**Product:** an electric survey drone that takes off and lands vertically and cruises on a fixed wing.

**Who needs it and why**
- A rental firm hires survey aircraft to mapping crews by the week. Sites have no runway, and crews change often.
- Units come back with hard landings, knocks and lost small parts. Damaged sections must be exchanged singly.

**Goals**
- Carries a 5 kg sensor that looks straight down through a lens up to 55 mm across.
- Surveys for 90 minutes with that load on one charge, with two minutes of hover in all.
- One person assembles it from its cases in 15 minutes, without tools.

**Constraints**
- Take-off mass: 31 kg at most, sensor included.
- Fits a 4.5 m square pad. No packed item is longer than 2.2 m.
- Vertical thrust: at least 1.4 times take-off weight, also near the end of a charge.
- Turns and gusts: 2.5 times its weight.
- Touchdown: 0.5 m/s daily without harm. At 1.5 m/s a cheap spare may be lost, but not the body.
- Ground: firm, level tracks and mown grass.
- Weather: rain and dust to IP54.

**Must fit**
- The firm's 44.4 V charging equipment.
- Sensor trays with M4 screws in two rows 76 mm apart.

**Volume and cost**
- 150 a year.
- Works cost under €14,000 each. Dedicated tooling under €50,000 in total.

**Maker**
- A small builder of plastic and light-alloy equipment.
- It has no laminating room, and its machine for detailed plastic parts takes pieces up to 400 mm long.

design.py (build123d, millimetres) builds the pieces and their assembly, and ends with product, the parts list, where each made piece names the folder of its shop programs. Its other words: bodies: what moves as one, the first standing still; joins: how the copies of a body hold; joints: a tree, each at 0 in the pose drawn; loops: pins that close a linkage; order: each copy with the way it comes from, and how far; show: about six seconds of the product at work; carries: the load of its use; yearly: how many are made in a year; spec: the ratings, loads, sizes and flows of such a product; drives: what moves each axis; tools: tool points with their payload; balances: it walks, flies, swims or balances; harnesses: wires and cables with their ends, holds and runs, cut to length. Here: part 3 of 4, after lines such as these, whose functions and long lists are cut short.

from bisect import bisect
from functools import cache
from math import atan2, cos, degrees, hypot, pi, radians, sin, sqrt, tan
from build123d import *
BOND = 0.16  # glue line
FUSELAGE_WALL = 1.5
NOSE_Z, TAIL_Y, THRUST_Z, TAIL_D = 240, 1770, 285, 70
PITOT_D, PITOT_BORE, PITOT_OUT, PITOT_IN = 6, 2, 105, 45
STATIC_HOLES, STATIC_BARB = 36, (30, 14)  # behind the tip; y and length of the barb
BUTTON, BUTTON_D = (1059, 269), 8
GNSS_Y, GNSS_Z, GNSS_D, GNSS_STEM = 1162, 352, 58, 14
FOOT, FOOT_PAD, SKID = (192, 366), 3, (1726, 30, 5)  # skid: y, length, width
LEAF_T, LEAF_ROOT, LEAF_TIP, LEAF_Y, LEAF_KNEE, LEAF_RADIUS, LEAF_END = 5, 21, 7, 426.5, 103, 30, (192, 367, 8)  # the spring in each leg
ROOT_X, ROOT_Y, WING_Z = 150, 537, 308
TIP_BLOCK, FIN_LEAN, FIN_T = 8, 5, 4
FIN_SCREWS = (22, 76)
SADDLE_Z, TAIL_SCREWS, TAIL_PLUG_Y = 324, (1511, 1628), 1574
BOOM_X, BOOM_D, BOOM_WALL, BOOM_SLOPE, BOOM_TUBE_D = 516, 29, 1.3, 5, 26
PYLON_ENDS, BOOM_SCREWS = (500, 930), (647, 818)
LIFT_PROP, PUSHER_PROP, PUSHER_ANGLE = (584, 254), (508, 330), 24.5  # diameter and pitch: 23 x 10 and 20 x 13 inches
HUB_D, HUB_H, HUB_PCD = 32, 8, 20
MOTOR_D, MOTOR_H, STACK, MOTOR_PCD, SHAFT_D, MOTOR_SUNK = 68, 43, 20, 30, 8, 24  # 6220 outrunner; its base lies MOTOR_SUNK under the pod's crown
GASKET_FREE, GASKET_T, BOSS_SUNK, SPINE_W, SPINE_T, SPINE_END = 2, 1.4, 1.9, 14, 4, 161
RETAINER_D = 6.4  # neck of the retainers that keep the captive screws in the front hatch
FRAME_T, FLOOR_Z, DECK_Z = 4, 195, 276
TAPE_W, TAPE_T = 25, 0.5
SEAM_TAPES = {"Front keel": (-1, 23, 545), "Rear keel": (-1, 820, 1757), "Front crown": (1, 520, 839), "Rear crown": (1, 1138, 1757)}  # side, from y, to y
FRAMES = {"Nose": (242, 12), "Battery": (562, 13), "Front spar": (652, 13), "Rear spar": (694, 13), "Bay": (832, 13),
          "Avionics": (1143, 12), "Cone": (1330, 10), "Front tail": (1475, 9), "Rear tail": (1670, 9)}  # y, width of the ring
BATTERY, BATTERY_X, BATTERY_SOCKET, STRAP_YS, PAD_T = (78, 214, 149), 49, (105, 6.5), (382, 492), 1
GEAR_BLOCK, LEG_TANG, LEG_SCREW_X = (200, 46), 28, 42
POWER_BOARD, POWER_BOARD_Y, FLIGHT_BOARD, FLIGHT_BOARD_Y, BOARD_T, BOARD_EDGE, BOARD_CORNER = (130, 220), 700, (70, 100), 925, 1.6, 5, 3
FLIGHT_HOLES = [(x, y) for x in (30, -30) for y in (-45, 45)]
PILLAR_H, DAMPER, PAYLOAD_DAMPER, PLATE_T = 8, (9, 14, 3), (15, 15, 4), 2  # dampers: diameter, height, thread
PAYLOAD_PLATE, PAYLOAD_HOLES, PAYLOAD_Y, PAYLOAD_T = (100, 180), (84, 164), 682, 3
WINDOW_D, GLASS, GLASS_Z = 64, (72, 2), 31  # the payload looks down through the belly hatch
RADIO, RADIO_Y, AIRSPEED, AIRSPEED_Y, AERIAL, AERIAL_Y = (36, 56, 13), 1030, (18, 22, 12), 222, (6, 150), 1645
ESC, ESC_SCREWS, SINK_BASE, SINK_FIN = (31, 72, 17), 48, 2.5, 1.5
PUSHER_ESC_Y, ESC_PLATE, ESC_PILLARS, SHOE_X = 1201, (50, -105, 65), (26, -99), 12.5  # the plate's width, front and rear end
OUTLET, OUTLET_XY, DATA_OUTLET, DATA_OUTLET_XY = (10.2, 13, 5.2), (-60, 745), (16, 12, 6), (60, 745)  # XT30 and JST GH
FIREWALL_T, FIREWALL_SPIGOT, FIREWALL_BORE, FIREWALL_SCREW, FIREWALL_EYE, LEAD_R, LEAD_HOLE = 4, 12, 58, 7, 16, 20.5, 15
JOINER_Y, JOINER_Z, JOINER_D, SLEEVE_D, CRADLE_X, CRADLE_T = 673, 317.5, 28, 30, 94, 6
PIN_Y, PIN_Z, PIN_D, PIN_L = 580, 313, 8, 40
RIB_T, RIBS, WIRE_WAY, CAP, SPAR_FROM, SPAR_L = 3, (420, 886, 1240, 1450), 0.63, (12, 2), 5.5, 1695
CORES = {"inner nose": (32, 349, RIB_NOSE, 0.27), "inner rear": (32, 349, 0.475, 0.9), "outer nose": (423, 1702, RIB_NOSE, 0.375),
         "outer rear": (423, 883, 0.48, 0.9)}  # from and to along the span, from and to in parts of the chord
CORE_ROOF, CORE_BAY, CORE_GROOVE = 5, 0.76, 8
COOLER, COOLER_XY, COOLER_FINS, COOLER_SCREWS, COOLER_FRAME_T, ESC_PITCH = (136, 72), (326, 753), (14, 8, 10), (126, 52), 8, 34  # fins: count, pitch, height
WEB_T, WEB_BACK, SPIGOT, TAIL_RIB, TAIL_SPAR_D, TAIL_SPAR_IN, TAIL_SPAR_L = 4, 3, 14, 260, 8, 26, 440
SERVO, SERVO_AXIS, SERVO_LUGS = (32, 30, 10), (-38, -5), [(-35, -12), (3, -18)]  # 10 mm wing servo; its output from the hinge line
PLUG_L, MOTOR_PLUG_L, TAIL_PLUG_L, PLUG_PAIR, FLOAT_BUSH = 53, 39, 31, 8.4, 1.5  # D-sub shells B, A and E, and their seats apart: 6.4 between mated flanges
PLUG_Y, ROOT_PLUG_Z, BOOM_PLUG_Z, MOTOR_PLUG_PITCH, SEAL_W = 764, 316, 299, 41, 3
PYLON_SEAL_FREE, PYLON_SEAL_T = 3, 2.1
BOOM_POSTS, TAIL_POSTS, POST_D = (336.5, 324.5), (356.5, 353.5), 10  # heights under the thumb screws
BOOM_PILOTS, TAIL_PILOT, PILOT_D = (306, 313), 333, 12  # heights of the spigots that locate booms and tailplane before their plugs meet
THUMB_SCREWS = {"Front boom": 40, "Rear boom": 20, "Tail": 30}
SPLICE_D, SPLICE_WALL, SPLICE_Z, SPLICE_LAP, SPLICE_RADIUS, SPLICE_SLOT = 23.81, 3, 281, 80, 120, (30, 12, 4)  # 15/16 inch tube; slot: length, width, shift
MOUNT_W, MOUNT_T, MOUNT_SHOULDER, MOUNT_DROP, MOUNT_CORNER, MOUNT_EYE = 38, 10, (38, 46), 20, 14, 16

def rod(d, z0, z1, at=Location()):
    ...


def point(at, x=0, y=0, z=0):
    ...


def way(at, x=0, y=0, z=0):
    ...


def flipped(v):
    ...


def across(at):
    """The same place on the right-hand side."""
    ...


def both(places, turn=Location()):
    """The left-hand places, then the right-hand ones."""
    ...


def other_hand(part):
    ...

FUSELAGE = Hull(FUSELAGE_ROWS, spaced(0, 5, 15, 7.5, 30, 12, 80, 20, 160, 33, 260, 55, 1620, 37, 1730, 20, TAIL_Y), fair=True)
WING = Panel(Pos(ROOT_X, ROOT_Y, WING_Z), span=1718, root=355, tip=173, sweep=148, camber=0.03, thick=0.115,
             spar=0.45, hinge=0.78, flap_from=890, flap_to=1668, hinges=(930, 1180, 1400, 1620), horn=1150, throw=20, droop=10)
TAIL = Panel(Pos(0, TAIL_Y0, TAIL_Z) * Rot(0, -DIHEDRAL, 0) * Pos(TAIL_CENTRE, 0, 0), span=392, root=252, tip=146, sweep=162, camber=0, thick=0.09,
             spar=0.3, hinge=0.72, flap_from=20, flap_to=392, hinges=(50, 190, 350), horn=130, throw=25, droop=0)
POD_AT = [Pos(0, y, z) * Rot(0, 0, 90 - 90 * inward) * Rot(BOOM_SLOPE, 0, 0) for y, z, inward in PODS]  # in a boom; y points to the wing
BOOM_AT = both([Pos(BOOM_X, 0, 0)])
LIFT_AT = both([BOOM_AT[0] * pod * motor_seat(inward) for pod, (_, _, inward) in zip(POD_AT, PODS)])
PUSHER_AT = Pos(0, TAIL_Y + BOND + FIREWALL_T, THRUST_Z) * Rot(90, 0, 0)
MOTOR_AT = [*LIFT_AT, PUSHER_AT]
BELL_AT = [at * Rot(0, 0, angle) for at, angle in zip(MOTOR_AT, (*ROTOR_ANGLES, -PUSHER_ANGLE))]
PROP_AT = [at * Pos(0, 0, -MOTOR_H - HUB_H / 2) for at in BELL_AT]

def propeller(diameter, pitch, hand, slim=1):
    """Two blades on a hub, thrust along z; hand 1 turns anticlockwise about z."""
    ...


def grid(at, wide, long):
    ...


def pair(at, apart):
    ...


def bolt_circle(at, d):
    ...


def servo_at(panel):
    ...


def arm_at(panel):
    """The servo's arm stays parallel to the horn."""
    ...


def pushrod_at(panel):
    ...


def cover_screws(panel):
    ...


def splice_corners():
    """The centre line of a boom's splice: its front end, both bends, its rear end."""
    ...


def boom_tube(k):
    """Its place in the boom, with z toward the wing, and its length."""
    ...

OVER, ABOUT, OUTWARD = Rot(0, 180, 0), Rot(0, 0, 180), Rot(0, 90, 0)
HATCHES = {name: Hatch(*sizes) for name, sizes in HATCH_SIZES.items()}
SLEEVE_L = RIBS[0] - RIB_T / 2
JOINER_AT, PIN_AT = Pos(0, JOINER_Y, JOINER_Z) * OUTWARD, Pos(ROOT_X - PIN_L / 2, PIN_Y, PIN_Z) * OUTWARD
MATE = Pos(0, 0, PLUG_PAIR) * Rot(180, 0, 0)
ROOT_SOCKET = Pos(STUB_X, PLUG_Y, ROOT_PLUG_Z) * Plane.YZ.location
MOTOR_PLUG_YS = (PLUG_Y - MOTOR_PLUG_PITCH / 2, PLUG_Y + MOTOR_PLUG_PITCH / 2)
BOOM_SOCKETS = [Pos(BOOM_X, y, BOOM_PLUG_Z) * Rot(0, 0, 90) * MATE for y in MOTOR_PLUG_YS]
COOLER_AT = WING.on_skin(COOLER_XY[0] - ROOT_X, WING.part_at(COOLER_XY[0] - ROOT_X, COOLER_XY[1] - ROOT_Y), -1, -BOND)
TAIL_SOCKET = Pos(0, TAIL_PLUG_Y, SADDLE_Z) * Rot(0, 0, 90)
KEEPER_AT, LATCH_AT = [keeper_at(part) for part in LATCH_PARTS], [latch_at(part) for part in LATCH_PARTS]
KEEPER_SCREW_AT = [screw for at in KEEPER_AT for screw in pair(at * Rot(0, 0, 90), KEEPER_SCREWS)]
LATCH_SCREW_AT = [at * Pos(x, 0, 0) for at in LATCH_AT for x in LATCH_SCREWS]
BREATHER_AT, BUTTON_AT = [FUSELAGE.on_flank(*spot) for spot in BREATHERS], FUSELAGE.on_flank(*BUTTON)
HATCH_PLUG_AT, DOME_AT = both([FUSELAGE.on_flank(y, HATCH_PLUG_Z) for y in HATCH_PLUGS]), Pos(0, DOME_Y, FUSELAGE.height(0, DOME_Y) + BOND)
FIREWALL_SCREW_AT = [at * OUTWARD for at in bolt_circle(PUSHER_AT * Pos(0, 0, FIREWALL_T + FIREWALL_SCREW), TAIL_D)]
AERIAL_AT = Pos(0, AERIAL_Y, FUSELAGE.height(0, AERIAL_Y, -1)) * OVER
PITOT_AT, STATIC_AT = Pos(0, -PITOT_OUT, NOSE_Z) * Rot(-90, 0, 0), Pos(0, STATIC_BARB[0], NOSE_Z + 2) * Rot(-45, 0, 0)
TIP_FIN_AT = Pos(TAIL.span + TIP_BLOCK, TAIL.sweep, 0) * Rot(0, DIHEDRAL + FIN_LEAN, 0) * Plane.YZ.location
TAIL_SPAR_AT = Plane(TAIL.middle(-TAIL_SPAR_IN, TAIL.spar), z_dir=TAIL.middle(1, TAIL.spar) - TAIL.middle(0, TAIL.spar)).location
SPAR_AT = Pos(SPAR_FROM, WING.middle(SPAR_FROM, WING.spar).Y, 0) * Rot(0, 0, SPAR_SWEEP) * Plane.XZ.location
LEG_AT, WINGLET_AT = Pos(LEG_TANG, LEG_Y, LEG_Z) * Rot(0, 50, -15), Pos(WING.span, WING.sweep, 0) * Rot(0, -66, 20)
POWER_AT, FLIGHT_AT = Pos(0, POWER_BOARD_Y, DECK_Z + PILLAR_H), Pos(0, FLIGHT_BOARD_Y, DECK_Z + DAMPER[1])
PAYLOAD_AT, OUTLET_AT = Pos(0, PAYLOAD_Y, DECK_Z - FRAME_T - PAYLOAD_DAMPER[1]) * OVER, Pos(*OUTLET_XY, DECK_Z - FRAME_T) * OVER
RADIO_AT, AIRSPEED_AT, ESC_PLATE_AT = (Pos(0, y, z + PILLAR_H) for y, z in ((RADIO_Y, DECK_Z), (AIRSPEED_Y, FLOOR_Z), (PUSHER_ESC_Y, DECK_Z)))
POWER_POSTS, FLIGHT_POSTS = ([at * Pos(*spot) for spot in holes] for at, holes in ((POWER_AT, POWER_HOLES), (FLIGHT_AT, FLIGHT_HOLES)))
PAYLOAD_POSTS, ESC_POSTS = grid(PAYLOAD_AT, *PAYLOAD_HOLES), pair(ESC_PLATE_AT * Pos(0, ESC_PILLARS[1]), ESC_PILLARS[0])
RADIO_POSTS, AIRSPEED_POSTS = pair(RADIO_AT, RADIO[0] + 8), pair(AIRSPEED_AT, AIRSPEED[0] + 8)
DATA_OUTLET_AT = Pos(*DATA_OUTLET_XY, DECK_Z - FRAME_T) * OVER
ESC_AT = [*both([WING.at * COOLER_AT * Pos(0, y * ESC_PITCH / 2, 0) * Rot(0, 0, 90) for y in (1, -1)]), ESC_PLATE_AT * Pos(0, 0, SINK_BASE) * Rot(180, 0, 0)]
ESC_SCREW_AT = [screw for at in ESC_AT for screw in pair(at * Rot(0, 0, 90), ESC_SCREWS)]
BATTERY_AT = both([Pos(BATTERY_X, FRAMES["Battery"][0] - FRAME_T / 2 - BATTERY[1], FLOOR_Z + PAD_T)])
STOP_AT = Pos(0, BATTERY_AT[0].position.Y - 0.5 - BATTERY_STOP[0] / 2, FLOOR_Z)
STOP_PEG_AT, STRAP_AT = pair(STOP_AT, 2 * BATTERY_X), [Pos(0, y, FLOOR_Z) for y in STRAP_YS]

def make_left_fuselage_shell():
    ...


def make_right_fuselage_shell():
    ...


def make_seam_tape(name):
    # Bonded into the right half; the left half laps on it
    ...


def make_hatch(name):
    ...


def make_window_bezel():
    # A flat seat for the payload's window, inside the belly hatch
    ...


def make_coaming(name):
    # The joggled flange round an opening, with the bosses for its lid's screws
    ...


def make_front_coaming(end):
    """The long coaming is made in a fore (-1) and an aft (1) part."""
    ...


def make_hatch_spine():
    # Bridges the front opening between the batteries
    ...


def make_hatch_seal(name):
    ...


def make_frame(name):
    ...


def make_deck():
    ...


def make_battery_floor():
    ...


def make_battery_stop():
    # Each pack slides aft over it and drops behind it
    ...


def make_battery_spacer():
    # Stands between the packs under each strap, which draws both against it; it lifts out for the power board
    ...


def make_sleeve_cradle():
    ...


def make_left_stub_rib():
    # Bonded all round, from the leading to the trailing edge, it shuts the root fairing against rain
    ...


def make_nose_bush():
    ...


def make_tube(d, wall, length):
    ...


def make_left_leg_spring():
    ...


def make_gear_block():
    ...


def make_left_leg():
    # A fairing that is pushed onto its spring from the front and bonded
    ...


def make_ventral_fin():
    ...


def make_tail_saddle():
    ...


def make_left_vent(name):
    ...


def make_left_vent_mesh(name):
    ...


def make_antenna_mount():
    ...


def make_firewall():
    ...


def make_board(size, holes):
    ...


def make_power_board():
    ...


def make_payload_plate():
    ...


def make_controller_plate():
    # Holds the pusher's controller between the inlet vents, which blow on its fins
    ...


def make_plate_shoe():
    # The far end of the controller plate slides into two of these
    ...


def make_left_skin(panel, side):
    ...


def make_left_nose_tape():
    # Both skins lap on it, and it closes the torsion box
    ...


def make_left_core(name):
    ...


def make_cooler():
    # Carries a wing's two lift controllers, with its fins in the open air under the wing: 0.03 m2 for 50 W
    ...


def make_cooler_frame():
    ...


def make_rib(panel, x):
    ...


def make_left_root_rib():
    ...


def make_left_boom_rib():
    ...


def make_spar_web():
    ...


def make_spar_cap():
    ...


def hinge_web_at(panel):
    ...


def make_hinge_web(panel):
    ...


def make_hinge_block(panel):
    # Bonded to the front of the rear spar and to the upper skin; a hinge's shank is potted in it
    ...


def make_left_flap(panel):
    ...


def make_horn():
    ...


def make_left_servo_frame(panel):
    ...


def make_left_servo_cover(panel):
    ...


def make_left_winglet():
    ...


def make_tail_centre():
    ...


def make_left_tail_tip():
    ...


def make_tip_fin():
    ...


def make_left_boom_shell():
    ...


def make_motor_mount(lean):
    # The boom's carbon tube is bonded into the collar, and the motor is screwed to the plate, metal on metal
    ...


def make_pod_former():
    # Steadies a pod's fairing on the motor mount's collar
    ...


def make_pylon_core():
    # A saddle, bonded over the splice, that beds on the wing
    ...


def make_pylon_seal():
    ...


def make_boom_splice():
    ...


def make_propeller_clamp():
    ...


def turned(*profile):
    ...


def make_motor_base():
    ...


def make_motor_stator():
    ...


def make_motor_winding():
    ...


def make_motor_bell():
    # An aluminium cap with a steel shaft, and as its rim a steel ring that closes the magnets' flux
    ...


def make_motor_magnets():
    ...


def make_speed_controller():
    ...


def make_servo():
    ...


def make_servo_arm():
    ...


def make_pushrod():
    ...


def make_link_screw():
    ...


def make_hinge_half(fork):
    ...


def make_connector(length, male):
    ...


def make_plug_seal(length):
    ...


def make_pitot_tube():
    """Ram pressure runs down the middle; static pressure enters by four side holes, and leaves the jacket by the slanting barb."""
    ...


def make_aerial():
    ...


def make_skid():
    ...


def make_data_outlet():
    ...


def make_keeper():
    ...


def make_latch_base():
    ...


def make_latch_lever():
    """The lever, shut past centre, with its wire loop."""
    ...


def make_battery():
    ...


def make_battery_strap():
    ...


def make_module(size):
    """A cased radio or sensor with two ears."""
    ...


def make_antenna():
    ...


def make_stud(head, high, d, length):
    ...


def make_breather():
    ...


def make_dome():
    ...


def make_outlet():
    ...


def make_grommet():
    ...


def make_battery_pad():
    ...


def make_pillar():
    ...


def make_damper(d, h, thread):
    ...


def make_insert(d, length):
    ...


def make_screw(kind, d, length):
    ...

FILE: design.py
def make_screw_retainer():
    # The lip at its top is tapped M4: the captive screw is turned through it once, and then hangs in it by its waist
    r = RETAINER_D / 2
    return turned((2.2, -1.4), (r, -1.4), (r, 0), (5.5, 0), (5.5, 1), (r, 1), (r, 6.5), (2, 6.5), (2, 5.5), (2.2, 5.5))


def make_captive_screw():
    """Its hollow knob covers the retainer and the spring that lifts it."""
    with BuildPart() as screw:
        add(turned((0, -9), (1.5, -9), (2, -8.5), (2, -2), (1.4, -2), (1.4, 6.5), (4.5, 6.5), (4.5, 1.5), (6.5, 1.5), (6.5, 9), (5.5, 10), (0, 10)))
        with Locations((0, 0, 6)), PolarLocations(7, 12):
            Cylinder(0.9, 10, mode=Mode.SUBTRACT)
    return screw.part


def make_thumb_screw(length):
    with BuildPart() as screw:
        add(turned((0, -length), (1.9, -length), (2.5, 0.6 - length), (2.5, 0), (5, 0), (5, 2.5), (7.5, 3), (7.5, 8.5), (6.5, 9.5), (0, 9.5)))
        with Locations((0, 0, 6)), PolarLocations(8, 12):
            Cylinder(1, 8, mode=Mode.SUBTRACT)
    return screw.part


# ---------------------------------------------------------------- places

PANELS = (WING, TAIL)
WING_AT, TAIL_AT = both([WING.at]), both([TAIL.at])
ROOT_SOCKET_AT, BOOM_SOCKET_AT = both([ROOT_SOCKET]), both(BOOM_SOCKETS)
CONNECTORS = {f"{kind} {half}-{n}": (at * side, length)
              for kind, places, length in (("Power", ROOT_SOCKET_AT, PLUG_L), ("Motor", BOOM_SOCKET_AT, MOTOR_PLUG_L), ("Tail", [TAIL_SOCKET], TAIL_PLUG_L))
              for half, side in (("socket", Pos()), ("plug", MATE)) for n, at in enumerate(places, 1)}
CONNECTOR_SCREW_AT = [screw * Pos(0, 0, FLOAT_BUSH) for at, length in CONNECTORS.values() for screw in pair(at, length - 6)]
COOLER_SCREW_AT = both(grid(WING.at * COOLER_AT * Pos(0, 0, SINK_BASE), *COOLER_SCREWS))
HATCH_SCREW_AT = [at for name in ("front", "belly", "rear") for at in HATCHES[name].screws]
PILLAR_AT = POWER_POSTS + RADIO_POSTS + AIRSPEED_POSTS + ESC_POSTS
BOARD_SCREW_AT = [at * Pos(0, 0, thick) for places, thick in ((POWER_POSTS, BOARD_T), (PILLAR_AT[4:8], PLATE_T), (ESC_POSTS, SINK_BASE), (FLIGHT_POSTS, BOARD_T))
                  for at in places]
DECK_SCREW_AT = [at * OVER * Pos(0, 0, high + FRAME_T) for places, high in ((PILLAR_AT, PILLAR_H), (FLIGHT_POSTS, DAMPER[1])) for at in places]
PAYLOAD_SCREW_AT = [at * side for side in (OVER * Pos(0, 0, PAYLOAD_DAMPER[1] + FRAME_T), Pos(0, 0, PAYLOAD_T)) for at in PAYLOAD_POSTS]
LEG_SCREW_AT = pair(Pos(0, LEAF_Y, FLOOR_Z), 2 * LEG_SCREW_X)
FIN_SCREW_AT = both([TAIL.at * TIP_FIN_AT * Pos(y, 0, 0) for y in FIN_SCREWS])


def on_panels(places, turn=Location()):
    """Places on the left wing, right wing, left tail and right tail."""
    return [at for panel in PANELS for at in both([panel.at * own for own in places(panel)], turn)]


def frame_at(name):
    return Plane.XZ.offset(-FRAMES[name][0]).location


def ribs_at(panel, x):
    return both([panel.at * Plane.YZ.offset(x).location], OVER)


def copies(part, places, lift=0):
    return [at * Pos(0, 0, lift) * part for at in places]


SERVO_AT, FLAP_AT = on_panels(lambda p: [servo_at(p)], OVER), on_panels(lambda p: [p.flap_at(p.flap_from)])
ARM_AT, PUSHROD_AT = on_panels(lambda p: [arm_at(p)], ABOUT), on_panels(lambda p: [pushrod_at(p)], OVER)
LINK_SCREW_AT = on_panels(lambda p: [pushrod_at(p) * Pos(0, y, 0) * OUTWARD for y in (0, -hypot(*SERVO_AXIS))])
COVER_SCREW_AT = on_panels(cover_screws)
LUG_SCREW_AT = on_panels(lambda p: [servo_at(p) * Pos(x, y, 0.75) for x, y in SERVO_LUGS])

if __name__ == "__main__":
    assembly = Compound(children=[
        make_left_fuselage_shell(),  # Left fuselage shell-1
        make_right_fuselage_shell(),  # Right fuselage shell-1
        make_seam_tape("Front keel"),  # Front keel tape-1
        make_seam_tape("Rear keel"),  # Rear keel tape-1
        make_seam_tape("Front crown"),  # Front crown tape-1
        make_seam_tape("Rear crown"),  # Rear crown tape-1
        HATCHES["front"].at * make_hatch("front"),  # Front hatch-1
        HATCHES["rear"].at * make_hatch("rear"),  # Rear hatch-1
        HATCHES["belly"].at * make_hatch("belly"),  # Belly hatch-1
        HATCHES["belly"].at * make_window_bezel(),  # Window bezel-1
        HATCHES["belly"].at * Pos(0, 0, GLASS_Z - BOND) * rod(GLASS[0], -GLASS[1], 0),  # Payload window-1
        HATCHES["front"].at * make_front_coaming(-1),  # Nose coaming-1
        HATCHES["front"].at * make_front_coaming(1),  # Front coaming-1
        HATCHES["front"].at * make_hatch_spine(),  # Hatch spine-1
        HATCHES["rear"].at * make_coaming("rear"),  # Rear coaming-1
        HATCHES["belly"].at * make_coaming("belly"),  # Belly coaming-1
        HATCHES["front"].at * make_hatch_seal("front"),  # Front hatch seal-1
        HATCHES["rear"].at * make_hatch_seal("rear"),  # Rear hatch seal-1
        HATCHES["belly"].at * make_hatch_seal("belly"),  # Belly hatch seal-1
        frame_at("Nose") * make_frame("Nose"),  # Nose frame-1
        frame_at("Battery") * make_frame("Battery"),  # Battery frame-1
        frame_at("Front spar") * make_frame("Front spar"),  # Front spar frame-1
        frame_at("Rear spar") * make_frame("Rear spar"),  # Rear spar frame-1
        frame_at("Bay") * make_frame("Bay"),  # Bay frame-1
        frame_at("Avionics") * make_frame("Avionics"),  # Avionics frame-1
        frame_at("Cone") * make_frame("Cone"),  # Cone frame-1
        frame_at("Front tail") * make_frame("Front tail"),  # Front tail frame-1
        frame_at("Rear tail") * make_frame("Rear tail"),  # Rear tail frame-1
        Pos(0, 0, DECK_Z - FRAME_T / 2) * make_deck(),  # Deck-1
        Pos(0, 0, FLOOR_Z - FRAME_T / 2) * make_battery_floor(),  # Battery floor-1
        *copies(make_sleeve_cradle(), both([Pos(CRADLE_X, JOINER_Y, JOINER_Z) * Plane.YZ.location])),  # Sleeve cradle
        make_left_stub_rib(),  # Left stub rib-1
        other_hand(make_left_stub_rib()),  # Right stub rib-1
        make_nose_bush(),  # Nose bush-1
        PITOT_AT * make_pitot_tube(),  # Pitot tube-1
        make_gear_block(),  # Leg block-1
        make_left_leg_spring(),  # Left leg spring-1
        other_hand(make_left_leg_spring()),  # Right leg spring-1
        LEG_AT * make_left_leg(),  # Left leg-1
        across(LEG_AT) * other_hand(make_left_leg()),  # Right leg-1
        *copies(turned((0, 0), (5, 0), (4.5, -FOOT_PAD), (0, -FOOT_PAD)), both([Pos(*FOOT, FOOT_PAD)])),  # Foot pad
        make_ventral_fin(),  # Ventral fin-1
        Pos(0, SKID[0], 0) * make_skid(),  # Tail skid-1
        AERIAL_AT * make_aerial(),  # Radio aerial-1
        make_tail_saddle(),  # Tail saddle-1
        make_left_vent("inlet"),  # Left inlet vent-1
        other_hand(make_left_vent("inlet")),  # Right inlet vent-1
        make_left_vent("outlet"),  # Left outlet vent-1
        other_hand(make_left_vent("outlet")),  # Right outlet vent-1
        make_left_vent_mesh("inlet"),  # Left inlet mesh-1
        other_hand(make_left_vent_mesh("inlet")),  # Right inlet mesh-1
        make_left_vent_mesh("outlet"),  # Left outlet mesh-1
        other_hand(make_left_vent_mesh("outlet")),  # Right outlet mesh-1
        *copies(make_breather(), both(BREATHER_AT)),  # Breather
        *copies(make_breather(), HATCH_PLUG_AT),  # Hatch plug
        DOME_AT * make_dome(),  # Crown plug-1
        BUTTON_AT * Pos(0, 0, 0.1) * make_stud(11, 2.5, BUTTON_D, 14),  # Arming button-1
        make_antenna_mount(),  # Antenna mount-1
        Pos(0, GNSS_Y, GNSS_Z) * make_antenna(),  # Satellite antenna-1
        PUSHER_AT * make_firewall(),  # Firewall-1
        PUSHER_AT * Pos(0, -LEAD_R, FIREWALL_T) * make_grommet(),  # Grommet-1
        JOINER_AT * Pos(0, 0, 2 - ROOT_X) * make_tube(SLEEVE_D, 0.95, 2 * ROOT_X - 4),  # Centre sleeve-1
        JOINER_AT * Pos(0, 0, 0.5 - ROOT_X - SLEEVE_L) * make_tube(JOINER_D, 2, 2 * (ROOT_X + SLEEVE_L) - 1),  # Wing joiner-1

        POWER_AT * make_power_board(),  # Power board-1
        FLIGHT_AT * make_board(FLIGHT_BOARD, FLIGHT_HOLES),  # Flight controller-1
        PAYLOAD_AT * make_payload_plate(),  # Payload plate-1
        OUTLET_AT * make_outlet(),  # Payload socket-1
        DATA_OUTLET_AT * make_data_outlet(),  # Payload data socket-1
        ESC_PLATE_AT * make_controller_plate(),  # Controller plate-1
        *copies(make_plate_shoe(), pair(ESC_PLATE_AT * Pos(0, ESC_PLATE[2], 0), 2 * SHOE_X)),  # Plate shoe
        *copies(make_pillar(), PILLAR_AT),  # Pillar
        *copies(make_damper(*DAMPER), FLIGHT_POSTS),  # Damper
        *copies(make_damper(*PAYLOAD_DAMPER), PAYLOAD_POSTS),  # Payload damper
        RADIO_AT * make_module(RADIO),  # Radio-1
        AIRSPEED_AT * make_module(AIRSPEED),  # Airspeed sensor-1
        STOP_AT * make_battery_stop(),  # Battery stop-1
        *copies(make_battery_spacer(), STRAP_AT),  # Battery spacer
        *copies(make_battery_pad(), both([Pos(LEG_SCREW_X, BATTERY_AT[0].position.Y, FLOOR_Z)])),  # Battery pad
        *copies(make_battery(), BATTERY_AT),  # Battery
        *copies(make_battery_strap(), STRAP_AT),  # Battery strap
        *copies(make_connector(PLUG_L, False), ROOT_SOCKET_AT),  # Power socket
        *copies(make_connector(PLUG_L, True), [at * MATE for at in ROOT_SOCKET_AT]),  # Power plug
        *copies(make_connector(MOTOR_PLUG_L, False), BOOM_SOCKET_AT),  # Motor socket
        *copies(make_connector(MOTOR_PLUG_L, True), [at * MATE for at in BOOM_SOCKET_AT]),  # Motor plug
        TAIL_SOCKET * make_connector(TAIL_PLUG_L, False),  # Tail socket-1
        TAIL_SOCKET * MATE * make_connector(TAIL_PLUG_L, True),  # Tail plug-1
        *copies(make_plug_seal(PLUG_L), [at * MATE for at in ROOT_SOCKET_AT]),  # Root seal

        *copies(make_pylon_seal(), BOOM_AT),  # Pylon seal
        TAIL_SOCKET * MATE * make_plug_seal(TAIL_PLUG_L),  # Tail seal-1

        WING_AT[0] * make_left_skin(WING, 1),  # Left upper wing skin-1
        WING_AT[0] * make_left_skin(WING, -1),  # Left lower wing skin-1
        WING_AT[1] * other_hand(make_left_skin(WING, 1)),  # Right upper wing skin-1
        WING_AT[1] * other_hand(make_left_skin(WING, -1)),  # Right lower wing skin-1
        WING_AT[0] * make_left_root_rib(),  # Left root rib-1
        WING_AT[1] * other_hand(make_left_root_rib()),  # Right root rib-1
        WING_AT[0] * make_left_boom_rib(),  # Left boom rib-1
        WING_AT[1] * other_hand(make_left_boom_rib()),  # Right boom rib-1
        *copies(make_rib(WING, RIBS[0]), ribs_at(WING, RIBS[0])),  # Wing rib A
        *copies(make_rib(WING, RIBS[1]), ribs_at(WING, RIBS[1])),  # Wing rib B
        *copies(make_rib(WING, RIBS[2]), ribs_at(WING, RIBS[2])),  # Wing rib C
        *copies(make_rib(WING, RIBS[3]), ribs_at(WING, RIBS[3])),  # Wing rib D
        WING_AT[0] * make_left_core("inner nose"),  # Left inner nose core-1
        WING_AT[1] * other_hand(make_left_core("inner nose")),  # Right inner nose core-1
        WING_AT[0] * make_left_core("inner rear"),  # Left inner rear core-1
        WING_AT[1] * other_hand(make_left_core("inner rear")),  # Right inner rear core-1
        WING_AT[0] * make_left_core("outer nose"),  # Left outer nose core-1
        WING_AT[1] * other_hand(make_left_core("outer nose")),  # Right outer nose core-1
        WING_AT[0] * make_left_core("outer rear"),  # Left outer rear core-1
        WING_AT[1] * other_hand(make_left_core("outer rear")),  # Right outer rear core-1
        WING_AT[0] * make_left_nose_tape(),  # Left nose tape-1
        WING_AT[1] * other_hand(make_left_nose_tape()),  # Right nose tape-1
        *copies(make_cooler_frame(), both([WING.at * COOLER_AT])),  # Cooler frame
        *copies(make_cooler(), both([WING.at * COOLER_AT])),  # Cooler
        *copies(make_spar_web(), both([WING.at * SPAR_AT], OVER)),  # Spar web
        *copies(make_spar_cap(), both([WING.at * WING.on_skin(SPAR_FROM, WING.spar, side, -BOND) for side in (1, -1)], ABOUT)),  # Spar cap
        *copies(make_hinge_web(WING), both([WING.at * hinge_web_at(WING)], OVER)),  # Rear wing spar
        *copies(make_tube(SLEEVE_D, 0.95, SLEEVE_L), both([JOINER_AT]), ROOT_X),  # Wing sleeve
        *copies(turned((0, 0), (3.2, 0), (PIN_D / 2, 0.8), (PIN_D / 2, PIN_L - 0.8), (3.2, PIN_L), (0, PIN_L)), both([PIN_AT])),  # Incidence pin
        WING.at * WINGLET_AT * make_left_winglet(),  # Left winglet-1
        across(WING.at * WINGLET_AT) * other_hand(make_left_winglet()),  # Right winglet-1
        *copies(make_keeper(), both(KEEPER_AT, ABOUT)),  # Latch keeper
        *copies(make_latch_base(), both([WING.at * at for at in LATCH_AT], ABOUT)),  # Latch base
        *copies(make_latch_lever(), both([WING.at * at for at in LATCH_AT], ABOUT)),  # Latch lever

        make_tail_centre(),  # Tail centre-1
        TAIL_AT[0] * make_left_skin(TAIL, 1),  # Left upper tail skin-1
        TAIL_AT[0] * make_left_skin(TAIL, -1),  # Left lower tail skin-1
        TAIL_AT[1] * other_hand(make_left_skin(TAIL, 1)),  # Right upper tail skin-1
        TAIL_AT[1] * other_hand(make_left_skin(TAIL, -1)),  # Right lower tail skin-1
        *copies(make_tube(TAIL_SPAR_D, 1, TAIL_SPAR_L), both([TAIL.at * TAIL_SPAR_AT])),  # Tail spar
        *copies(make_rib(TAIL, TAIL_RIB), ribs_at(TAIL, TAIL_RIB)),  # Tail rib
        *copies(make_hinge_web(TAIL), both([TAIL.at * hinge_web_at(TAIL)], OVER)),  # Rear tail spar
        TAIL_AT[0] * make_left_tail_tip(),  # Left tail tip-1
        TAIL_AT[1] * other_hand(make_left_tail_tip()),  # Right tail tip-1
        *copies(make_tip_fin(), both([TAIL.at * TIP_FIN_AT * Pos(0, 0, FIN_T / 2)], OVER)),  # Tip fin

        FLAP_AT[0] * make_left_flap(WING),  # Left aileron-1
        FLAP_AT[1] * other_hand(make_left_flap(WING)),  # Right aileron-1
        FLAP_AT[2] * make_left_flap(TAIL),  # Left ruddervator-1
        FLAP_AT[3] * other_hand(make_left_flap(TAIL)),  # Right ruddervator-1
        *copies(make_hinge_block(WING), both([WING.at * WING.level_at(x) for x in WING.hinges])),  # Wing hinge block
        *copies(make_hinge_block(TAIL), both([TAIL.at * TAIL.level_at(x) for x in TAIL.hinges])),  # Tail hinge block
        *copies(make_hinge_half(True), on_panels(lambda p: map(p.level_at, p.hinges))),  # Hinge fork
        *copies(make_hinge_half(False), on_panels(lambda p: map(p.flap_at, p.hinges))),  # Hinge eye
        *copies(make_horn(), on_panels(lambda p: [p.flap_at(p.horn) * Plane.YZ.location], OVER)),  # Control horn
        WING_AT[0] * make_left_servo_frame(WING),  # Left wing servo frame-1
        WING_AT[1] * other_hand(make_left_servo_frame(WING)),  # Right wing servo frame-1
        TAIL_AT[0] * make_left_servo_frame(TAIL),  # Left tail servo frame-1
        TAIL_AT[1] * other_hand(make_left_servo_frame(TAIL)),  # Right tail servo frame-1
        WING_AT[0] * make_left_servo_cover(WING),  # Left wing servo cover-1
        WING_AT[1] * other_hand(make_left_servo_cover(WING)),  # Right wing servo cover-1
        TAIL_AT[0] * make_left_servo_cover(TAIL),  # Left tail servo cover-1
        TAIL_AT[1] * other_hand(make_left_servo_cover(TAIL)),  # Right tail servo cover-1
        *copies(make_servo(), SERVO_AT),  # Servo
        *copies(make_servo_arm(), ARM_AT),  # Servo arm
        *copies(make_pushrod(), PUSHROD_AT),  # Pushrod
        *copies(make_link_screw(), LINK_SCREW_AT),  # Link screw

        *copies(make_left_boom_shell(), BOOM_AT),  # Left boom shell
        *copies(other_hand(make_left_boom_shell()), BOOM_AT),  # Right boom shell
        *copies(make_pylon_core(), BOOM_AT),  # Pylon core
        *copies(make_boom_splice(), BOOM_AT),  # Boom splice
        *copies(make_tube(BOOM_TUBE_D, 1, boom_tube(0)[1]), [at * boom_tube(0)[0] for at in BOOM_AT]),  # Front boom tube
        *copies(make_tube(BOOM_TUBE_D, 1, boom_tube(1)[1]), [at * boom_tube(1)[0] for at in BOOM_AT]),  # Rear boom tube
        *copies(make_motor_mount(1), [LIFT_AT[0], LIFT_AT[3]]),  # Motor mount A
        *copies(make_motor_mount(-1), LIFT_AT[1:3]),  # Motor mount B
        *copies(make_pod_former(), [at * pod for at in BOOM_AT for pod in POD_AT]),  # Pod former
        *copies(make_speed_controller(), ESC_AT),  # Speed controller
        *copies(make_motor_base(), MOTOR_AT),  # Motor base
        *copies(make_motor_stator(), MOTOR_AT),  # Motor stator
        *copies(make_motor_winding(), MOTOR_AT),  # Motor winding
        *copies(make_tube(19, 5.5, 6), [at * Pos(0, 0, z) for at in MOTOR_AT for z in (-9, 7 - MOTOR_H)]),  # Motor bearing
        *copies(make_motor_bell(), BELL_AT),  # Motor bell
        *copies(make_motor_magnets(), BELL_AT),  # Motor magnets
        *copies(propeller(*LIFT_PROP, -1), [PROP_AT[0], PROP_AT[3]]),  # Clockwise propeller
        *copies(propeller(*LIFT_PROP, 1), PROP_AT[1:3]),  # Anticlockwise propeller
        PROP_AT[4] * propeller(*PUSHER_PROP, 1, slim=0.8),  # Pusher propeller-1
        *copies(make_propeller_clamp(), PROP_AT, -HUB_H / 2 - PLATE_T),  # Propeller clamp

        *copies(make_thumb_screw(THUMB_SCREWS["Front boom"]), both([Pos(BOOM_X, BOOM_SCREWS[0], BOOM_POSTS[0])])),  # Front boom screw
        *copies(make_thumb_screw(THUMB_SCREWS["Rear boom"]), both([Pos(BOOM_X, BOOM_SCREWS[1], BOOM_POSTS[1])])),  # Rear boom screw
        *copies(make_thumb_screw(THUMB_SCREWS["Tail"]), [Pos(0, y, z) for y, z in zip(TAIL_SCREWS, TAIL_POSTS)]),  # Tail screw
        *copies(make_insert(5, 8), both([Pos(BOOM_X, y, z) for y, z in zip(BOOM_SCREWS, BOOM_PILOTS)]) + [Pos(0, y, TAIL_PILOT) for y in TAIL_SCREWS]),  # Insert M5
        *copies(make_insert(4, 8), HATCH_SCREW_AT, -BOSS_SUNK),  # Insert M4
        *copies(make_insert(3, 6), FIN_SCREW_AT),  # Insert M3
        *copies(make_screw_retainer(), HATCH_SCREW_AT[:4], 0.05),  # Screw retainer
        *copies(make_captive_screw(), HATCH_SCREW_AT[:4], 0.05),  # Captive screw
        *copies(make_screw("ISO7380", 4, 10), HATCH_SCREW_AT[4:8], 0.05),  # Hatch screw
        *copies(make_screw("ISO7380", 4, 10), HATCH_SCREW_AT[-2:], 0.05),  # Rear hatch screw
        *copies(make_screw("ISO10642", 4, 20), LEG_SCREW_AT),  # Leg screw
        *copies(make_screw("ISO7380", 3, 10), FIN_SCREW_AT, FIN_T),  # Fin screw
        *copies(make_screw("ISO4762", 4, 16), [screw for at in LIFT_AT for screw in bolt_circle(at, MOTOR_PCD)], MOUNT_T),  # Motor screw
        *copies(make_screw("ISO4762", 4, 10), bolt_circle(PUSHER_AT, MOTOR_PCD), FIREWALL_T),  # Pusher screw
        *copies(make_screw("ISO4762", 3, 16), [screw for at in PROP_AT for screw in bolt_circle(at * OVER, HUB_PCD)], HUB_H / 2 + PLATE_T),  # Propeller screw
        *copies(make_screw("ISO7380", 3, 6), FIREWALL_SCREW_AT, 0.05),  # Firewall screw
        *copies(make_screw("ISO7380", 3, 5), BOARD_SCREW_AT),  # Board screw
        *copies(make_screw("ISO7380", 3, 6), ESC_SCREW_AT, SINK_BASE),  # Plate screw
        *copies(make_screw("ISO7380", 3, 8), DECK_SCREW_AT),  # Deck screw
        *copies(make_screw("ISO7380", 4, 8), PAYLOAD_SCREW_AT),  # Payload screw
        *copies(make_screw("TAPPING", 2.2, 6.5), CONNECTOR_SCREW_AT),  # Connector screw
        *copies(make_screw("TAPPING", 2.9, 9.5), both(KEEPER_SCREW_AT + [WING.at * at for at in LATCH_SCREW_AT]), 1),  # Latch screw
        *copies(make_screw("TAPPING", 2.9, 9.5), COOLER_SCREW_AT),  # Cooler screw
        *copies(make_screw("TAPPING", 2.2, 6.5), COVER_SCREW_AT),  # Cover screw
        *copies(make_screw("TAPPING", 2.2, 6.5), LUG_SCREW_AT),  # Servo screw
    ])


# ---------------------------------------------------------------- wiring

# Rails:   VBAT 44.4 V from two packs in parallel, fused in the packs, on AS150 anti-spark bullets.
#          VM1 to VM5, each behind a 70 A fuse, feed one speed controller each: 30 A in the hover, 80 A peak, on AWG10 silicone (51 A lasting).
#          RETURN takes their current back through the power board's bank of MOSFETs.
#          +5V and VS1 to VS4 (7.4 V, one for each servo), 3.5 A each, come from five converters, each behind a fuse of its own.
#          VGNSS, VRADIO and VAIR are +5V behind a fuse each. VPAY, 44.4 V behind a 2 A fuse, goes to the payload socket.
# Drives:  lift motors 1 to 4 on speed controllers 1 to 4 in the wings (J3 to J6; root feeds, wing feeds, phases and motor leads),
#          the pusher on controller 5 (J7); the controllers' PWM inputs are opto-isolated.
#          Aileron servos through the root and wing harnesses, ruddervator servos through the tail harnesses; PWM from the flight controller.
# Inputs:  satellite antenna with compass, radio with its aerial, airspeed sensor and payload data, each on a port and a bus of its own.
# Stop:    latched in, the arming button grounds the MOSFETs' gates (stop lead, J11) and so cuts all five motors without the processor;
#          a broken lead can't stop them in flight. Its second pole tells the flight controller.
VOLTS, ROTOR_AMPS, PHASE_AMPS, PUSHER_AMPS, SERVO_AMPS = 44.4, 30, 43, 45, 2  # in the hover; r.m.s. at rated torque; in the climb; stalled
AVIONICS_FEED, SERVO_FEED = ["+5V", "GND", "CURRENT", "VOLTAGE"], [net for n in range(1, 5) for net in (f"VS{n}", "GND")]
PORTS = {"power": ("J1", AVIONICS_FEED), "left": ("J2", ["MOTOR1", "MOTOR2", "SERVO1", "VS1", "GND"]), "right": ("J3", ["MOTOR3", "MOTOR4", "SERVO2", "VS2", "GND"]),
         "tail": ("J4", ["SERVO3", "VS3", "GND", "SERVO4", "VS4", "GND"]), "pusher": ("J5", ["MOTOR5", "GND"]),
         "antenna": ("J6", ["VGNSS", "GNSS_TX", "GNSS_RX", "SCL1", "SDA1", "GND"]), "radio": ("J7", ["VRADIO", "RADIO_TX", "RADIO_RX", "GND"]),
         "airspeed": ("J8", ["VAIR", "SCL2", "SDA2", "GND"]), "button": ("J9", ["ARM", "ARM_LAMP", "GND"]), "servo power": ("J10", SERVO_FEED),
         "payload data": ("J11", ["PAYLOAD_TX", "PAYLOAD_RX", "TRIGGER", "EXPOSED", "GND"])}
UP, DOWN, FORE, AFT, LEFT, RIGHT = (0, 0, 1), (0, 0, -1), (0, -1, 0), (0, 1, 0), (1, 0, 0), (-1, 0, 0)
HANDS = ("Left", "Right")
ROTORS = ["front left rotor", "rear left rotor", "front right rotor", "rear right rotor", "pusher"]
HULL_OPEN = "@keel tape"  # the long leads are taped in before the second shell goes on
WING_TAPES = (110, 240, 395, 470, 595, 705, 830, 945, 1050)
COLOURS = {**dict.fromkeys(["VBAT", "VPAY", "+5V", "VGNSS", "VRADIO", "VAIR", *SERVO_FEED, *(f"VM{n}" for n in range(1, 6))], "red"),
           "GND": "black", "RETURN": "black", "U": "yellow", "V": "blue", "W": "orange"}


def end(on, by, at, out, row=LEFT, **more):
    return {"on": on, "by": by, "at": at, "out": out, "row": row, **more}


def power(ref, after="@power unit"):
    return {"board": "Power board-1", "ref": f"J{ref}", "after": after}


def port(name):
    return {"board": "Flight controller-1", "ref": PORTS[name][0], "after": "Flight controller-1", "keyed": "only its own lead reaches it"}


def taped(on, at, along=AFT):
    return {"by": "tape", "on": on, "at": at, "along": along}


def wires(nets, a, b, size, amps=0.05, first=(1, 1)):
    """One wire for each net, on pins that follow each other from first."""
    return [[net, f"{a}.{first[0] + k}", f"{b}.{first[1] + k}", f"{size} silicone {COLOURS.get(net, 'white')}", amps if net in COLOURS else 0.01]
            for k, net in enumerate(nets)]


def lead(name, after, a, b, nets, size, amps, *stops):
    """A harness without branches; stops are holds and points."""
    holds = {f"hold {k}": stop for k, stop in enumerate(stops) if isinstance(stop, dict)}
    return harness(name, after, {"a": a, "b": b}, holds, [["a", *(f"hold {k}" if isinstance(stop, dict) else stop for k, stop in enumerate(stops)), "b"]],
                   wires(nets, "a", "b", size, amps))


def harness(name, after, ends, holds, runs, cores):
    lengths = iter(CUT_LENGTHS.get(name.lower().replace("left ", "").replace("right ", "").replace("rotor ", ""), ()))
    runs = [[item for stop in run[:-1] for item in ([stop, next(lengths, 0)] if isinstance(stop, str) else [stop])] + run[-1:] for run in runs]
    cover = {"cover": "twisted"} if cores and all("AWG2" in core[3] for core in cores) else {}
    return {"name": name, "after": after, "ends": ends, "holds": holds, "runs": [{"via": run, **cover} for run in runs], "wires": cores}


def servo_end(k):
    at, side = PANELS[k // 2].at * servo_at(PANELS[k // 2]), (Vector, flipped)[k % 2]
    return end(f"Servo-{k + 1}", "JST PH 3", side(point(at, -SERVO[0], 0, 2)), side(way(at, x=-1)), AFT)


def controller_end(k, side):
    """The 6 mm bullet sockets on the supply side (1) or the motor side (-1) of a speed controller."""
    return end(f"Speed controller-{k + 1}", "bullet", point(ESC_AT[k], 0, side * ESC[1] / 2, -7), way(ESC_AT[k], y=side), way(ESC_AT[k], x=1), pitch=9, amps=80, mm2=6)


def throttle_end(k):
    return end(f"Speed controller-{k + 1}", "JST GH 2", point(ESC_AT[k], 11, ESC[1] / 2, -13), way(ESC_AT[k], y=1), way(ESC_AT[k], x=1), keyed="numbered sleeve")


def feed(k):
    return ["RETURN", f"VM{k + 1}"]


def side_harnesses(k):
    hand, n, signals = HANDS[k], k + 1, PORTS[HANDS[k].lower()][1]

    def at(*spot):
        return (Vector, flipped)[k](Vector(*spot))

    def in_wing(x):
        return at(point(WING.at, *WING.middle(x, WIRE_WAY)))

    def on_skin(x):
        return taped(f"{hand} lower wing skin-1", at(point(WING.at, *WING.spot(x, WIRE_WAY if x > BOOM_X - ROOT_X else CORE_BAY - 0.018, -1, -2))), at(LEFT))
    pack = end(f"Battery-{n}", "bullet", point(BATTERY_AT[k], 0, BATTERY_SOCKET[0], BATTERY[2] + BATTERY_SOCKET[1]), AFT, pitch=12, amps=75, mm2=10)
    yield lead(f"{hand} battery lead", "Power board-1", power(n, "Power board-1"), pack, ["GND", "VBAT"], "AWG8", 2 * ROTOR_AMPS,
               {**taped("Battery frame-1", at(40, FRAMES["Battery"][0], 374)), "after": "@power unit"})

    def root(half, aft, pitch=6.9):
        seat = ROOT_SOCKET if half == "socket" else ROOT_SOCKET * MATE
        return end(f"Power {half}-{n}", "solder", at(point(seat, z=-5) + (0, aft, 0)), at(way(seat, z=-1)), AFT, pitch=pitch)
    yield lead(f"{hand} root harness", HULL_OPEN, port(hand.lower()), root("socket", 0, 1.5), signals, "AWG24", SERVO_AMPS,
               taped("Deck-1", at(58, 846, DECK_Z + 2.5), at(1, -0.8, 0)), at(78, 800, 305), at(100, PLUG_Y + 4, 324))

    cooler = f"@{hand.lower()} cooler"
    yield harness(f"{hand} wing harness", f"@{hand.lower()} aileron servo",
                  {"root": root("plug", 0, 1.5), "front": throttle_end(2 * k), "rear": throttle_end(2 * k + 1), "servo": servo_end(k)},
                  {"fork": {"at": at(205, PLUG_Y, 321), "along": at(LEFT)}, **{f"tape {x}": on_skin(x) for x in WING_TAPES}},
                  [["root", "fork"], ["fork", "front"], ["fork", "rear"],
                   ["fork", *(f"tape {x}" for x in WING_TAPES[:2]), at(470, PLUG_Y, 321), at(BOOM_X, PLUG_Y, 320),
                    *(in_wing(x) if x in RIBS else f"tape {x}" for x in sorted(RIBS[:2] + WING_TAPES[2:])), "servo"]],
                  [wire for aft, name in enumerate(("front", "rear")) for net, pins in ((signals[aft], (1 + aft, 1)), ("GND", (5, 2)))
                   for wire in wires([net], "root", name, "AWG28", 0.01, pins)] + wires(signals[2:], "root", "servo", "AWG24", SERVO_AMPS, (3, 1)))

    for aft, toward in enumerate((-1, 1)):
        m, (tube, length) = 2 * k + aft, boom_tube(aft)
        name = ROTORS[m].capitalize()
        yield lead(f"{name} root feed", HULL_OPEN, {**power(3 + m), "keyed": "numbered sleeve"}, root("socket", 12 * toward), feed(m), "AWG10", ROTOR_AMPS)
        yield lead(f"{name} wing feed", cooler, root("plug", 12 * toward), controller_end(m, 1), feed(m), "AWG10", ROTOR_AMPS)
        socket = end(f"Motor socket-{m + 1}", "solder", at(point(BOOM_SOCKETS[aft], z=-9)), at(-1, 0, 0.3), AFT, pitch=6.9)  # right-angle cups
        yield lead(f"{name} phases", cooler, controller_end(m, -1), socket, "UVW", "AWG10", PHASE_AMPS)
        # A motor's leads get their contacts on the bench and are drawn through the boom; the contacts click into the plug, and are released from its front
        motor = end(f"Motor base-{m + 1}", "lead", point(LIFT_AT[m], 0, 30, -3.5), way(LIFT_AT[m], y=1), way(LIFT_AT[m], x=1))
        plug = end(f"Motor plug-{m + 1}", "solder", at(BOOM_X, MOTOR_PLUG_YS[aft], BOOM_PLUG_Z - 6), (0, toward, -1), pitch=3)
        yield lead(f"{name} motor lead", motor["on"], motor, plug, "UVW", "AWG10", PHASE_AMPS,
                   *(at(point(BOOM_AT[0] * tube, z=z)) for z in (30, length - SPLICE_LAP)), at(BOOM_X, splice_corners()[1 + aft].Y, SPLICE_Z))

    plug = end("Tail plug-1", "lead", point(TAIL_SOCKET * MATE, 8 * k - 4, 0, -5), at(0.7, 0, 1), AFT, pitch=2.7)
    yield harness(f"{hand} tail servo lead", f"@{hand.lower()} ruddervator servo", {"plug": plug, "servo": servo_end(2 + k)},
                  {"tape": taped(f"{hand} lower tail skin-1", at(point(TAIL.at, *TAIL.spot(45, 0.48, -1, -2))), at(way(TAIL.at, 1, 0.4)))},
                  [["plug", at(point(TAIL.at, *TAIL.middle(5, 0.46))), "tape", "servo"]],
                  wires(PORTS["tail"][1][3 * k:3 * n], "plug", "servo", "AWG24", SERVO_AMPS, (1 + 3 * k, 1)))


def fuselage_harnesses():
    def on_deck(x, y, lift, along=AFT):
        return taped("Deck-1", (x, y, DECK_Z + lift), along)

    def on_seam(name, y, lift, x=-8):
        here, on = (Vector(x, v, FUSELAGE.height(x, v, SEAM_TAPES[name][0], FUSELAGE_WALL + BOND + TAPE_T + lift)) for v in (y, y + 1))
        return taped(f"{name} tape-1", here, on - here)

    def to_port(name, after, other, size, amps, *stops):
        return lead(f"{name.capitalize()} lead", after, port(name), other, PORTS[name][1], size, amps, *stops)

    def ready_made(name, kind, d, after, a, b, *stops):
        return {**lead(name, after, a, b, [], "", 0, *stops), "cables": [{"kind": kind, "d": d, "from": "a", "to": "b"}]}

    def button(pole):
        return end("Arming button-1", "lead", point(BUTTON_AT, 2 * pole, 0, -14), way(BUTTON_AT, z=-1), UP)

    def sensor(x):
        return end("Airspeed sensor-1", "fitting", point(AIRSPEED_AT, x, -AIRSPEED[1] / 2, 7), FORE)
    boards, bench = "Flight controller-1", "Speed controller-5"  # the pusher's controller gets its leads before it goes in
    coupling = {"by": "bullet", "at": point(PUSHER_AT, 0, -LEAD_R + 4, 55), "row": LEFT, "after": "@pusher drive", "pitch": 8, "amps": 80, "mm2": 6}
    yield to_port("power", boards, power(8, boards), "AWG22", 1)
    yield to_port("servo power", boards, power(10, boards), "AWG24", SERVO_AMPS)
    yield lead("Stop lead", boards, power(11, boards), button(-1), ["STOP", "GND"], "AWG26", 0.01, (56, 850, 312), (54, 950, 305), (44, 1030, 298))
    yield lead("Pusher feed", bench, power(7, boards), controller_end(4, 1), feed(4), "AWG10", PUSHER_AMPS,
               (44, 870, 292), (46, 950, 284), *({**on_deck(x, y, 5.5), "after": boards} for x, y in ((37, 985), (31, 1062))), (8, 1115, 292))
    yield to_port("pusher", bench, throttle_end(4), "AWG28", 0.01, {**taped("Radio-1", point(RADIO_AT, -12, 0, RADIO[2] + 1.4)), "after": boards})
    yield lead("Payload lead", HULL_OPEN, power(9), end("Payload socket-1", "solder", point(OUTLET_AT, z=OUTLET[2] / 2), AFT, pitch=5),
               ["VPAY", "GND"], "AWG22", 1.5, (-66, 800, 308), (-80, 785, 280), (-68, 765, 263))
    yield to_port("payload data", HULL_OPEN, end("Payload data socket-1", "solder", point(DATA_OUTLET_AT, z=DATA_OUTLET[2] / 2), AFT, pitch=2), "AWG28", 0.01,
                  (44, 870, 315), on_deck(69, 816, 1.7), (77, 795, 273), (68, 770, 263))
    yield lead("Pusher phases", bench, controller_end(4, -1), {**coupling, "out": FORE, "mates": "Pusher motor lead.a"},
               "UVW", "AWG10", PHASE_AMPS, (4, 1330, 286), (8, 1475, 262), (8, 1670, 270))
    yield lead("Pusher motor lead", "@pusher drive", {**coupling, "out": AFT, "mates": "Pusher phases.b"},
               end("Motor winding-5", "lead", point(PUSHER_AT, 0, -LEAD_R, -8), FORE, pitch=2.5), "UVW", "AWG10", PHASE_AMPS)
    yield to_port("tail", HULL_OPEN, end("Tail socket-1", "solder", point(TAIL_SOCKET, z=-5), DOWN, AFT, pitch=2), "AWG24", SERVO_AMPS,
                  on_deck(-34, 1025, 2.3), (-34, 1080, 279), on_deck(-26, 1160, 2.3), on_deck(-22, 1295, 2.3), on_seam("Rear crown", 1400, 2.3),
                  taped("Front tail frame-1", (0, FRAMES["Front tail"][0], 304)), (-4, 1520, 290), (-4, 1560, 282))
    yield to_port("antenna", boards, end("Satellite antenna-1", "lead", (0, GNSS_Y, GNSS_Z), DOWN), "AWG28", 0.1,
                  taped("Radio-1", point(RADIO_AT, 8, 20, RADIO[2] + 1.8)), (2, 1140, 314))
    yield to_port("radio", boards, end("Radio-1", "JST GH 4", point(RADIO_AT, -9, -RADIO[1] / 2, 7), FORE), "AWG28", 0.4)
    yield ready_made("Aerial lead", "coax", 2.5, HULL_OPEN, end("Radio-1", "SMA", point(RADIO_AT, -6, RADIO[1] / 2, 5), AFT, after="Radio-1"),
                     end("Radio aerial-1", "lead", point(AERIAL_AT, 0, -4, -5.5), FORE), on_deck(-3, 1130, 1.5), on_deck(-3, 1230, 1.5), on_deck(-10, 1318, 1.5),
                     (-10, 1475, 254), on_seam("Rear keel", 1560, 1.5))
    yield to_port("button", boards, button(1), "AWG28", 0.01, (42, 1040, 302))
    yield to_port("airspeed", HULL_OPEN, end("Airspeed sensor-1", "JST GH 4", point(AIRSPEED_AT, 0, AIRSPEED[1] / 2, 6), AFT, after="Airspeed sensor-1"), "AWG28", 0.01,
                  (-48, 880, 300), on_deck(-69, 820, 1.5), on_deck(-69, 715, 1.5), on_deck(-69, 605, 1.5), on_deck(-25, 574, 1.5, LEFT), (0, 548, 268), (0, 540, 215),
                  *(taped("Battery floor-1", (0, y, FLOOR_Z + 1.5)) for y in (520, 412, 290)))
    yield ready_made("Pitot hose", "PU hose 4x2.5", 4, "Airspeed sensor-1", end("Pitot tube-1", "fitting", (0, PITOT_IN, NOSE_Z), AFT), sensor(-4),
                     on_seam("Front keel", 135, 2.4))
    yield ready_made("Static hose", "PU hose 4x2.5", 4, "Airspeed sensor-1", end("Pitot tube-1", "fitting", point(STATIC_AT, z=STATIC_BARB[1]), way(STATIC_AT, z=1)), sensor(4),
                     on_seam("Front keel", 150, 2.4, 8))


CUT_LENGTHS = {"battery lead": [115, 120], "root harness": [85, 150], "wing harness": [45, 115, 105, 70, 132, 170, 78, 126, 111, 126, 119, 107, 100],
               "front root feed": [88], "front wing feed": [116], "front phases": [139], "front motor lead": [592],
               "rear root feed": [88], "rear wing feed": [116], "rear phases": [140], "rear motor lead": [405], "tail servo lead": [100, 90],
               "power lead": [120], "servo power lead": [120], "stop lead": [310], "pusher feed": [165, 80, 104], "pusher lead": [115, 145], "payload lead": [125],
               "payload data lead": [135, 82], "pusher phases": [530], "pusher motor lead": [51], "tail lead": [95, 140, 140, 120, 80, 140],
               "antenna lead": [105, 145], "radio lead": [50], "aerial lead": [65, 105, 95, 255, 90], "button lead": [150],
               "airspeed lead": [125, 110, 115, 65, 130, 109, 123, 65], "pitot hose": [115, 85], "static hose": [145, 70]}
HARNESSES = [*side_harnesses(0), *side_harnesses(1), *fuselage_harnesses()]

# ---------------------------------------------------------------- pieces

FLAPS = [f"{hand} {name}" for name in ("aileron", "ruddervator") for hand in HANDS]
PROPELLERS = ["Clockwise propeller-1", "Anticlockwise propeller-1", "Anticlockwise propeller-2", "Clockwise propeller-2", "Pusher propeller-1"]
MOUNTS = ["Motor mount A-1", "Motor mount B-1", "Motor mount B-2", "Motor mount A-2"]
HINGES = [range(1, 5), range(5, 9), range(9, 12), range(12, 15)]
LIDS, HATCH_INSERTS = ("Front", "Belly", "Rear"), {"Hatch spine": (1, 2), "Front coaming": (3, 4), "Belly coaming": range(5, 9), "Rear coaming": (9, 10)}
COAMINGS = [f"{name} coaming" for name in ("Nose", *LIDS)]
WHITE, CARBON, LOCKED = "#f1f1ec paint", "#1d1e20 plastic", "with locking patch"
LATCH_UNIT = "over-centre toggle latch clip 55 mm with sprung loop, 1.5 take-up, stainless"
MOTOR_UNIT = "brushless outrunner motor 6220, 200 KV, 44.4 V, 80 A peak, 24 slots in insulated 0.2 mm electrical steel, 28 N42SH poles in a steel flux ring, two 698ZZ bearings"
HEAVY_CONTACTS = "removable size 8 high-conductivity contacts 80 A"
SERVO_UNIT = "digital wing servo 30 x 10 mm, 7.4 V, steel gears 300:1, 1.05 N m, with socket and 20 mm arm"


def made(names, material, finish):
    return {name: {"folder": name.lower().replace(" ", "_"), "material": material, "finish": finish} for name in names}


def handed(*names):
    return [f"{hand} {name}" for name in names for hand in HANDS]


def bought(name, finish, grams, **more):
    return {"bought": name, "finish": finish, "grams": grams, **more}


def tapped(d, places, depth, male=False):
    return [{"male": male, "d": d, "pitch": {2: 0.4, 3: 0.5, 4: 0.7, 5: 0.8}[d], "from": at.position, "to": point(at, z=depth)} for at in places]


def carbon_tube(d, wall, length):
    return bought(f"roll-wrapped carbon fibre tube {d} x {d - 2 * wall:g} x {length:g}", CARBON, round(pi * (d - wall) * wall * length * 1.55e-3), material="carbon fibre")


def glass_tape(wide, length, which=""):
    return bought(f"glass-fibre seam tape {wide} x {TAPE_T} x {length}{which}", "white plastic", round(wide * TAPE_T * length * 1.7e-3), material="glass fibre")


def damper(d, high, thread, grams):
    return bought(f"anti-vibration mount {d} x {high}, M{thread} both ends", "black rubber", grams, threads=tapped(thread, [Pos(), Pos(0, 0, -high) * OVER], -1.5 * thread))


def thumb_screw(length):
    return bought(f"knurled thumb screw M5x{length} {LOCKED}, stainless", "dark grey steel", 10 + length // 7, material="stainless steel 304",
                  threads=tapped(5, [Pos()], -length, True))


PIECES = {
    **made(handed("fuselage shell", "boom shell", "upper wing skin", "lower wing skin", "upper tail skin", "lower tail skin")
           + [f"{name} hatch" for name in LIDS], "PC", WHITE),
    **made(handed("leg", "winglet", "tail tip", "wing servo cover", "tail servo cover") + ["Ventral fin", "Tail saddle", "Tail centre"], "PA12", WHITE),
    **made(handed("stub rib", "root rib", "boom rib", "wing servo frame", "tail servo frame") + COAMINGS
           + ["Hatch spine", "Leg block", "Pylon core", "Pod former", "Cooler frame", "Wing hinge block", "Tail hinge block", "Battery stop", "Battery spacer",
              "Plate shoe"], "PA12", "white plastic"),
    **made(handed("inlet vent", "outlet vent") + ["Nose bush", "Antenna mount", "Window bezel"], "PA12", "black plastic"),
    **made([f"{name} frame" for name in FRAMES] + [f"Wing rib {letter}" for letter in "ABCD"]
           + ["Deck", "Battery floor", "Sleeve cradle", "Spar web", "Rear wing spar", "Rear tail spar", "Tail rib"], "plywood", "plywood"),
    **made(FLAPS, "spruce", WHITE),
    **made(["Tip fin"], "ABS", WHITE),
    **made(["Firewall", "Payload plate", "Motor mount A", "Motor mount B", "Boom splice", "Propeller clamp", "Control horn"], "aluminium 6061-T6", "black anodised aluminium"),
    **made(["Controller plate", "Cooler"], "aluminium 6063-T6", "black anodised aluminium"),
    **made(handed("leg spring"), "alloy steel 42CrMo4", WHITE),
    **made(handed(*(f"{name} core" for name in CORES)), "foam", "light grey foam"),  # rigid closed-cell PMI
    **made(["Power board", "Flight controller"], "FR4", "green plastic"),
    **{f"{name} hatch seal": bought(f"self-adhesive EPDM foam tape 5 x 2, {name.lower()} hatch", "light grey foam", 2, material="foam") for name in LIDS},
    **{name: bought(f"self-adhesive water-repellent filter cloth, {name.lower()}", "black fabric", 0.2, material="fabric") for name in handed("inlet mesh", "outlet mesh")},
    **{f"{name} tape": glass_tape(TAPE_W, y1 - y0) for name, (_, y0, y1) in SEAM_TAPES.items()},
    **{name: glass_tape(40, WING.span - SPIGOT, f", {name.lower()}") for name in handed("nose tape")},
    **{f"{name} seal": bought(f"self-adhesive EPDM foam tape {SEAL_W} x {thick}, {name.lower()} plug", "light grey foam", 0.3, material="foam")
       for name, thick in (("Root", GASKET_FREE), ("Pylon", PYLON_SEAL_FREE), ("Tail", GASKET_FREE))},
    "Pitot tube": bought(f"pitot-static probe {PITOT_D} x {PITOT_OUT + PITOT_IN} with two hose barbs", "stainless steel", 15, material="stainless steel 304"),
    "Payload window": bought(f"coated optical glass disc {GLASS[0]} x {GLASS[1]}", "clear", 20, material="glass"),
    "Radio aerial": bought("half-wave sleeve dipole antenna 900 MHz with coax lead and SMA plug", "black plastic", 12),
    "Tail skid": bought("self-adhesive rubber bumper strip 30 x 5 x 3", "light grey rubber", 0.5, material="rubber"),
    "Centre sleeve": carbon_tube(SLEEVE_D, 0.95, 2 * ROOT_X - 4),
    "Wing sleeve": carbon_tube(SLEEVE_D, 0.95, SLEEVE_L),
    "Wing joiner": carbon_tube(JOINER_D, 2, 2 * (ROOT_X + SLEEVE_L) - 1),
    "Front boom tube": carbon_tube(BOOM_TUBE_D, 1, boom_tube(0)[1]),
    "Rear boom tube": carbon_tube(BOOM_TUBE_D, 1, boom_tube(1)[1]),
    "Tail spar": carbon_tube(TAIL_SPAR_D, 1, TAIL_SPAR_L),

    "Spar cap": bought(f"pultruded carbon fibre strip {CAP[0]} x {CAP[1]} x {SPAR_L}", CARBON, 63, material="carbon fibre"),
    "Motor base": bought(MOTOR_UNIT, "black anodised aluminium", 52, threads=tapped(4, bolt_circle(Pos(), MOTOR_PCD), -7)),
    "Motor stator": bought(MOTOR_UNIT, "steel", 187),
    "Motor winding": bought(MOTOR_UNIT, "copper", 98),
    "Motor bearing": bought(MOTOR_UNIT, "steel", 7),
    "Motor bell": bought(MOTOR_UNIT, "black anodised aluminium", 85, threads=tapped(3, bolt_circle(Pos(0, 0, -MOTOR_H), HUB_PCD), 6)),
    "Motor magnets": bought(MOTOR_UNIT, "nickel", 42),
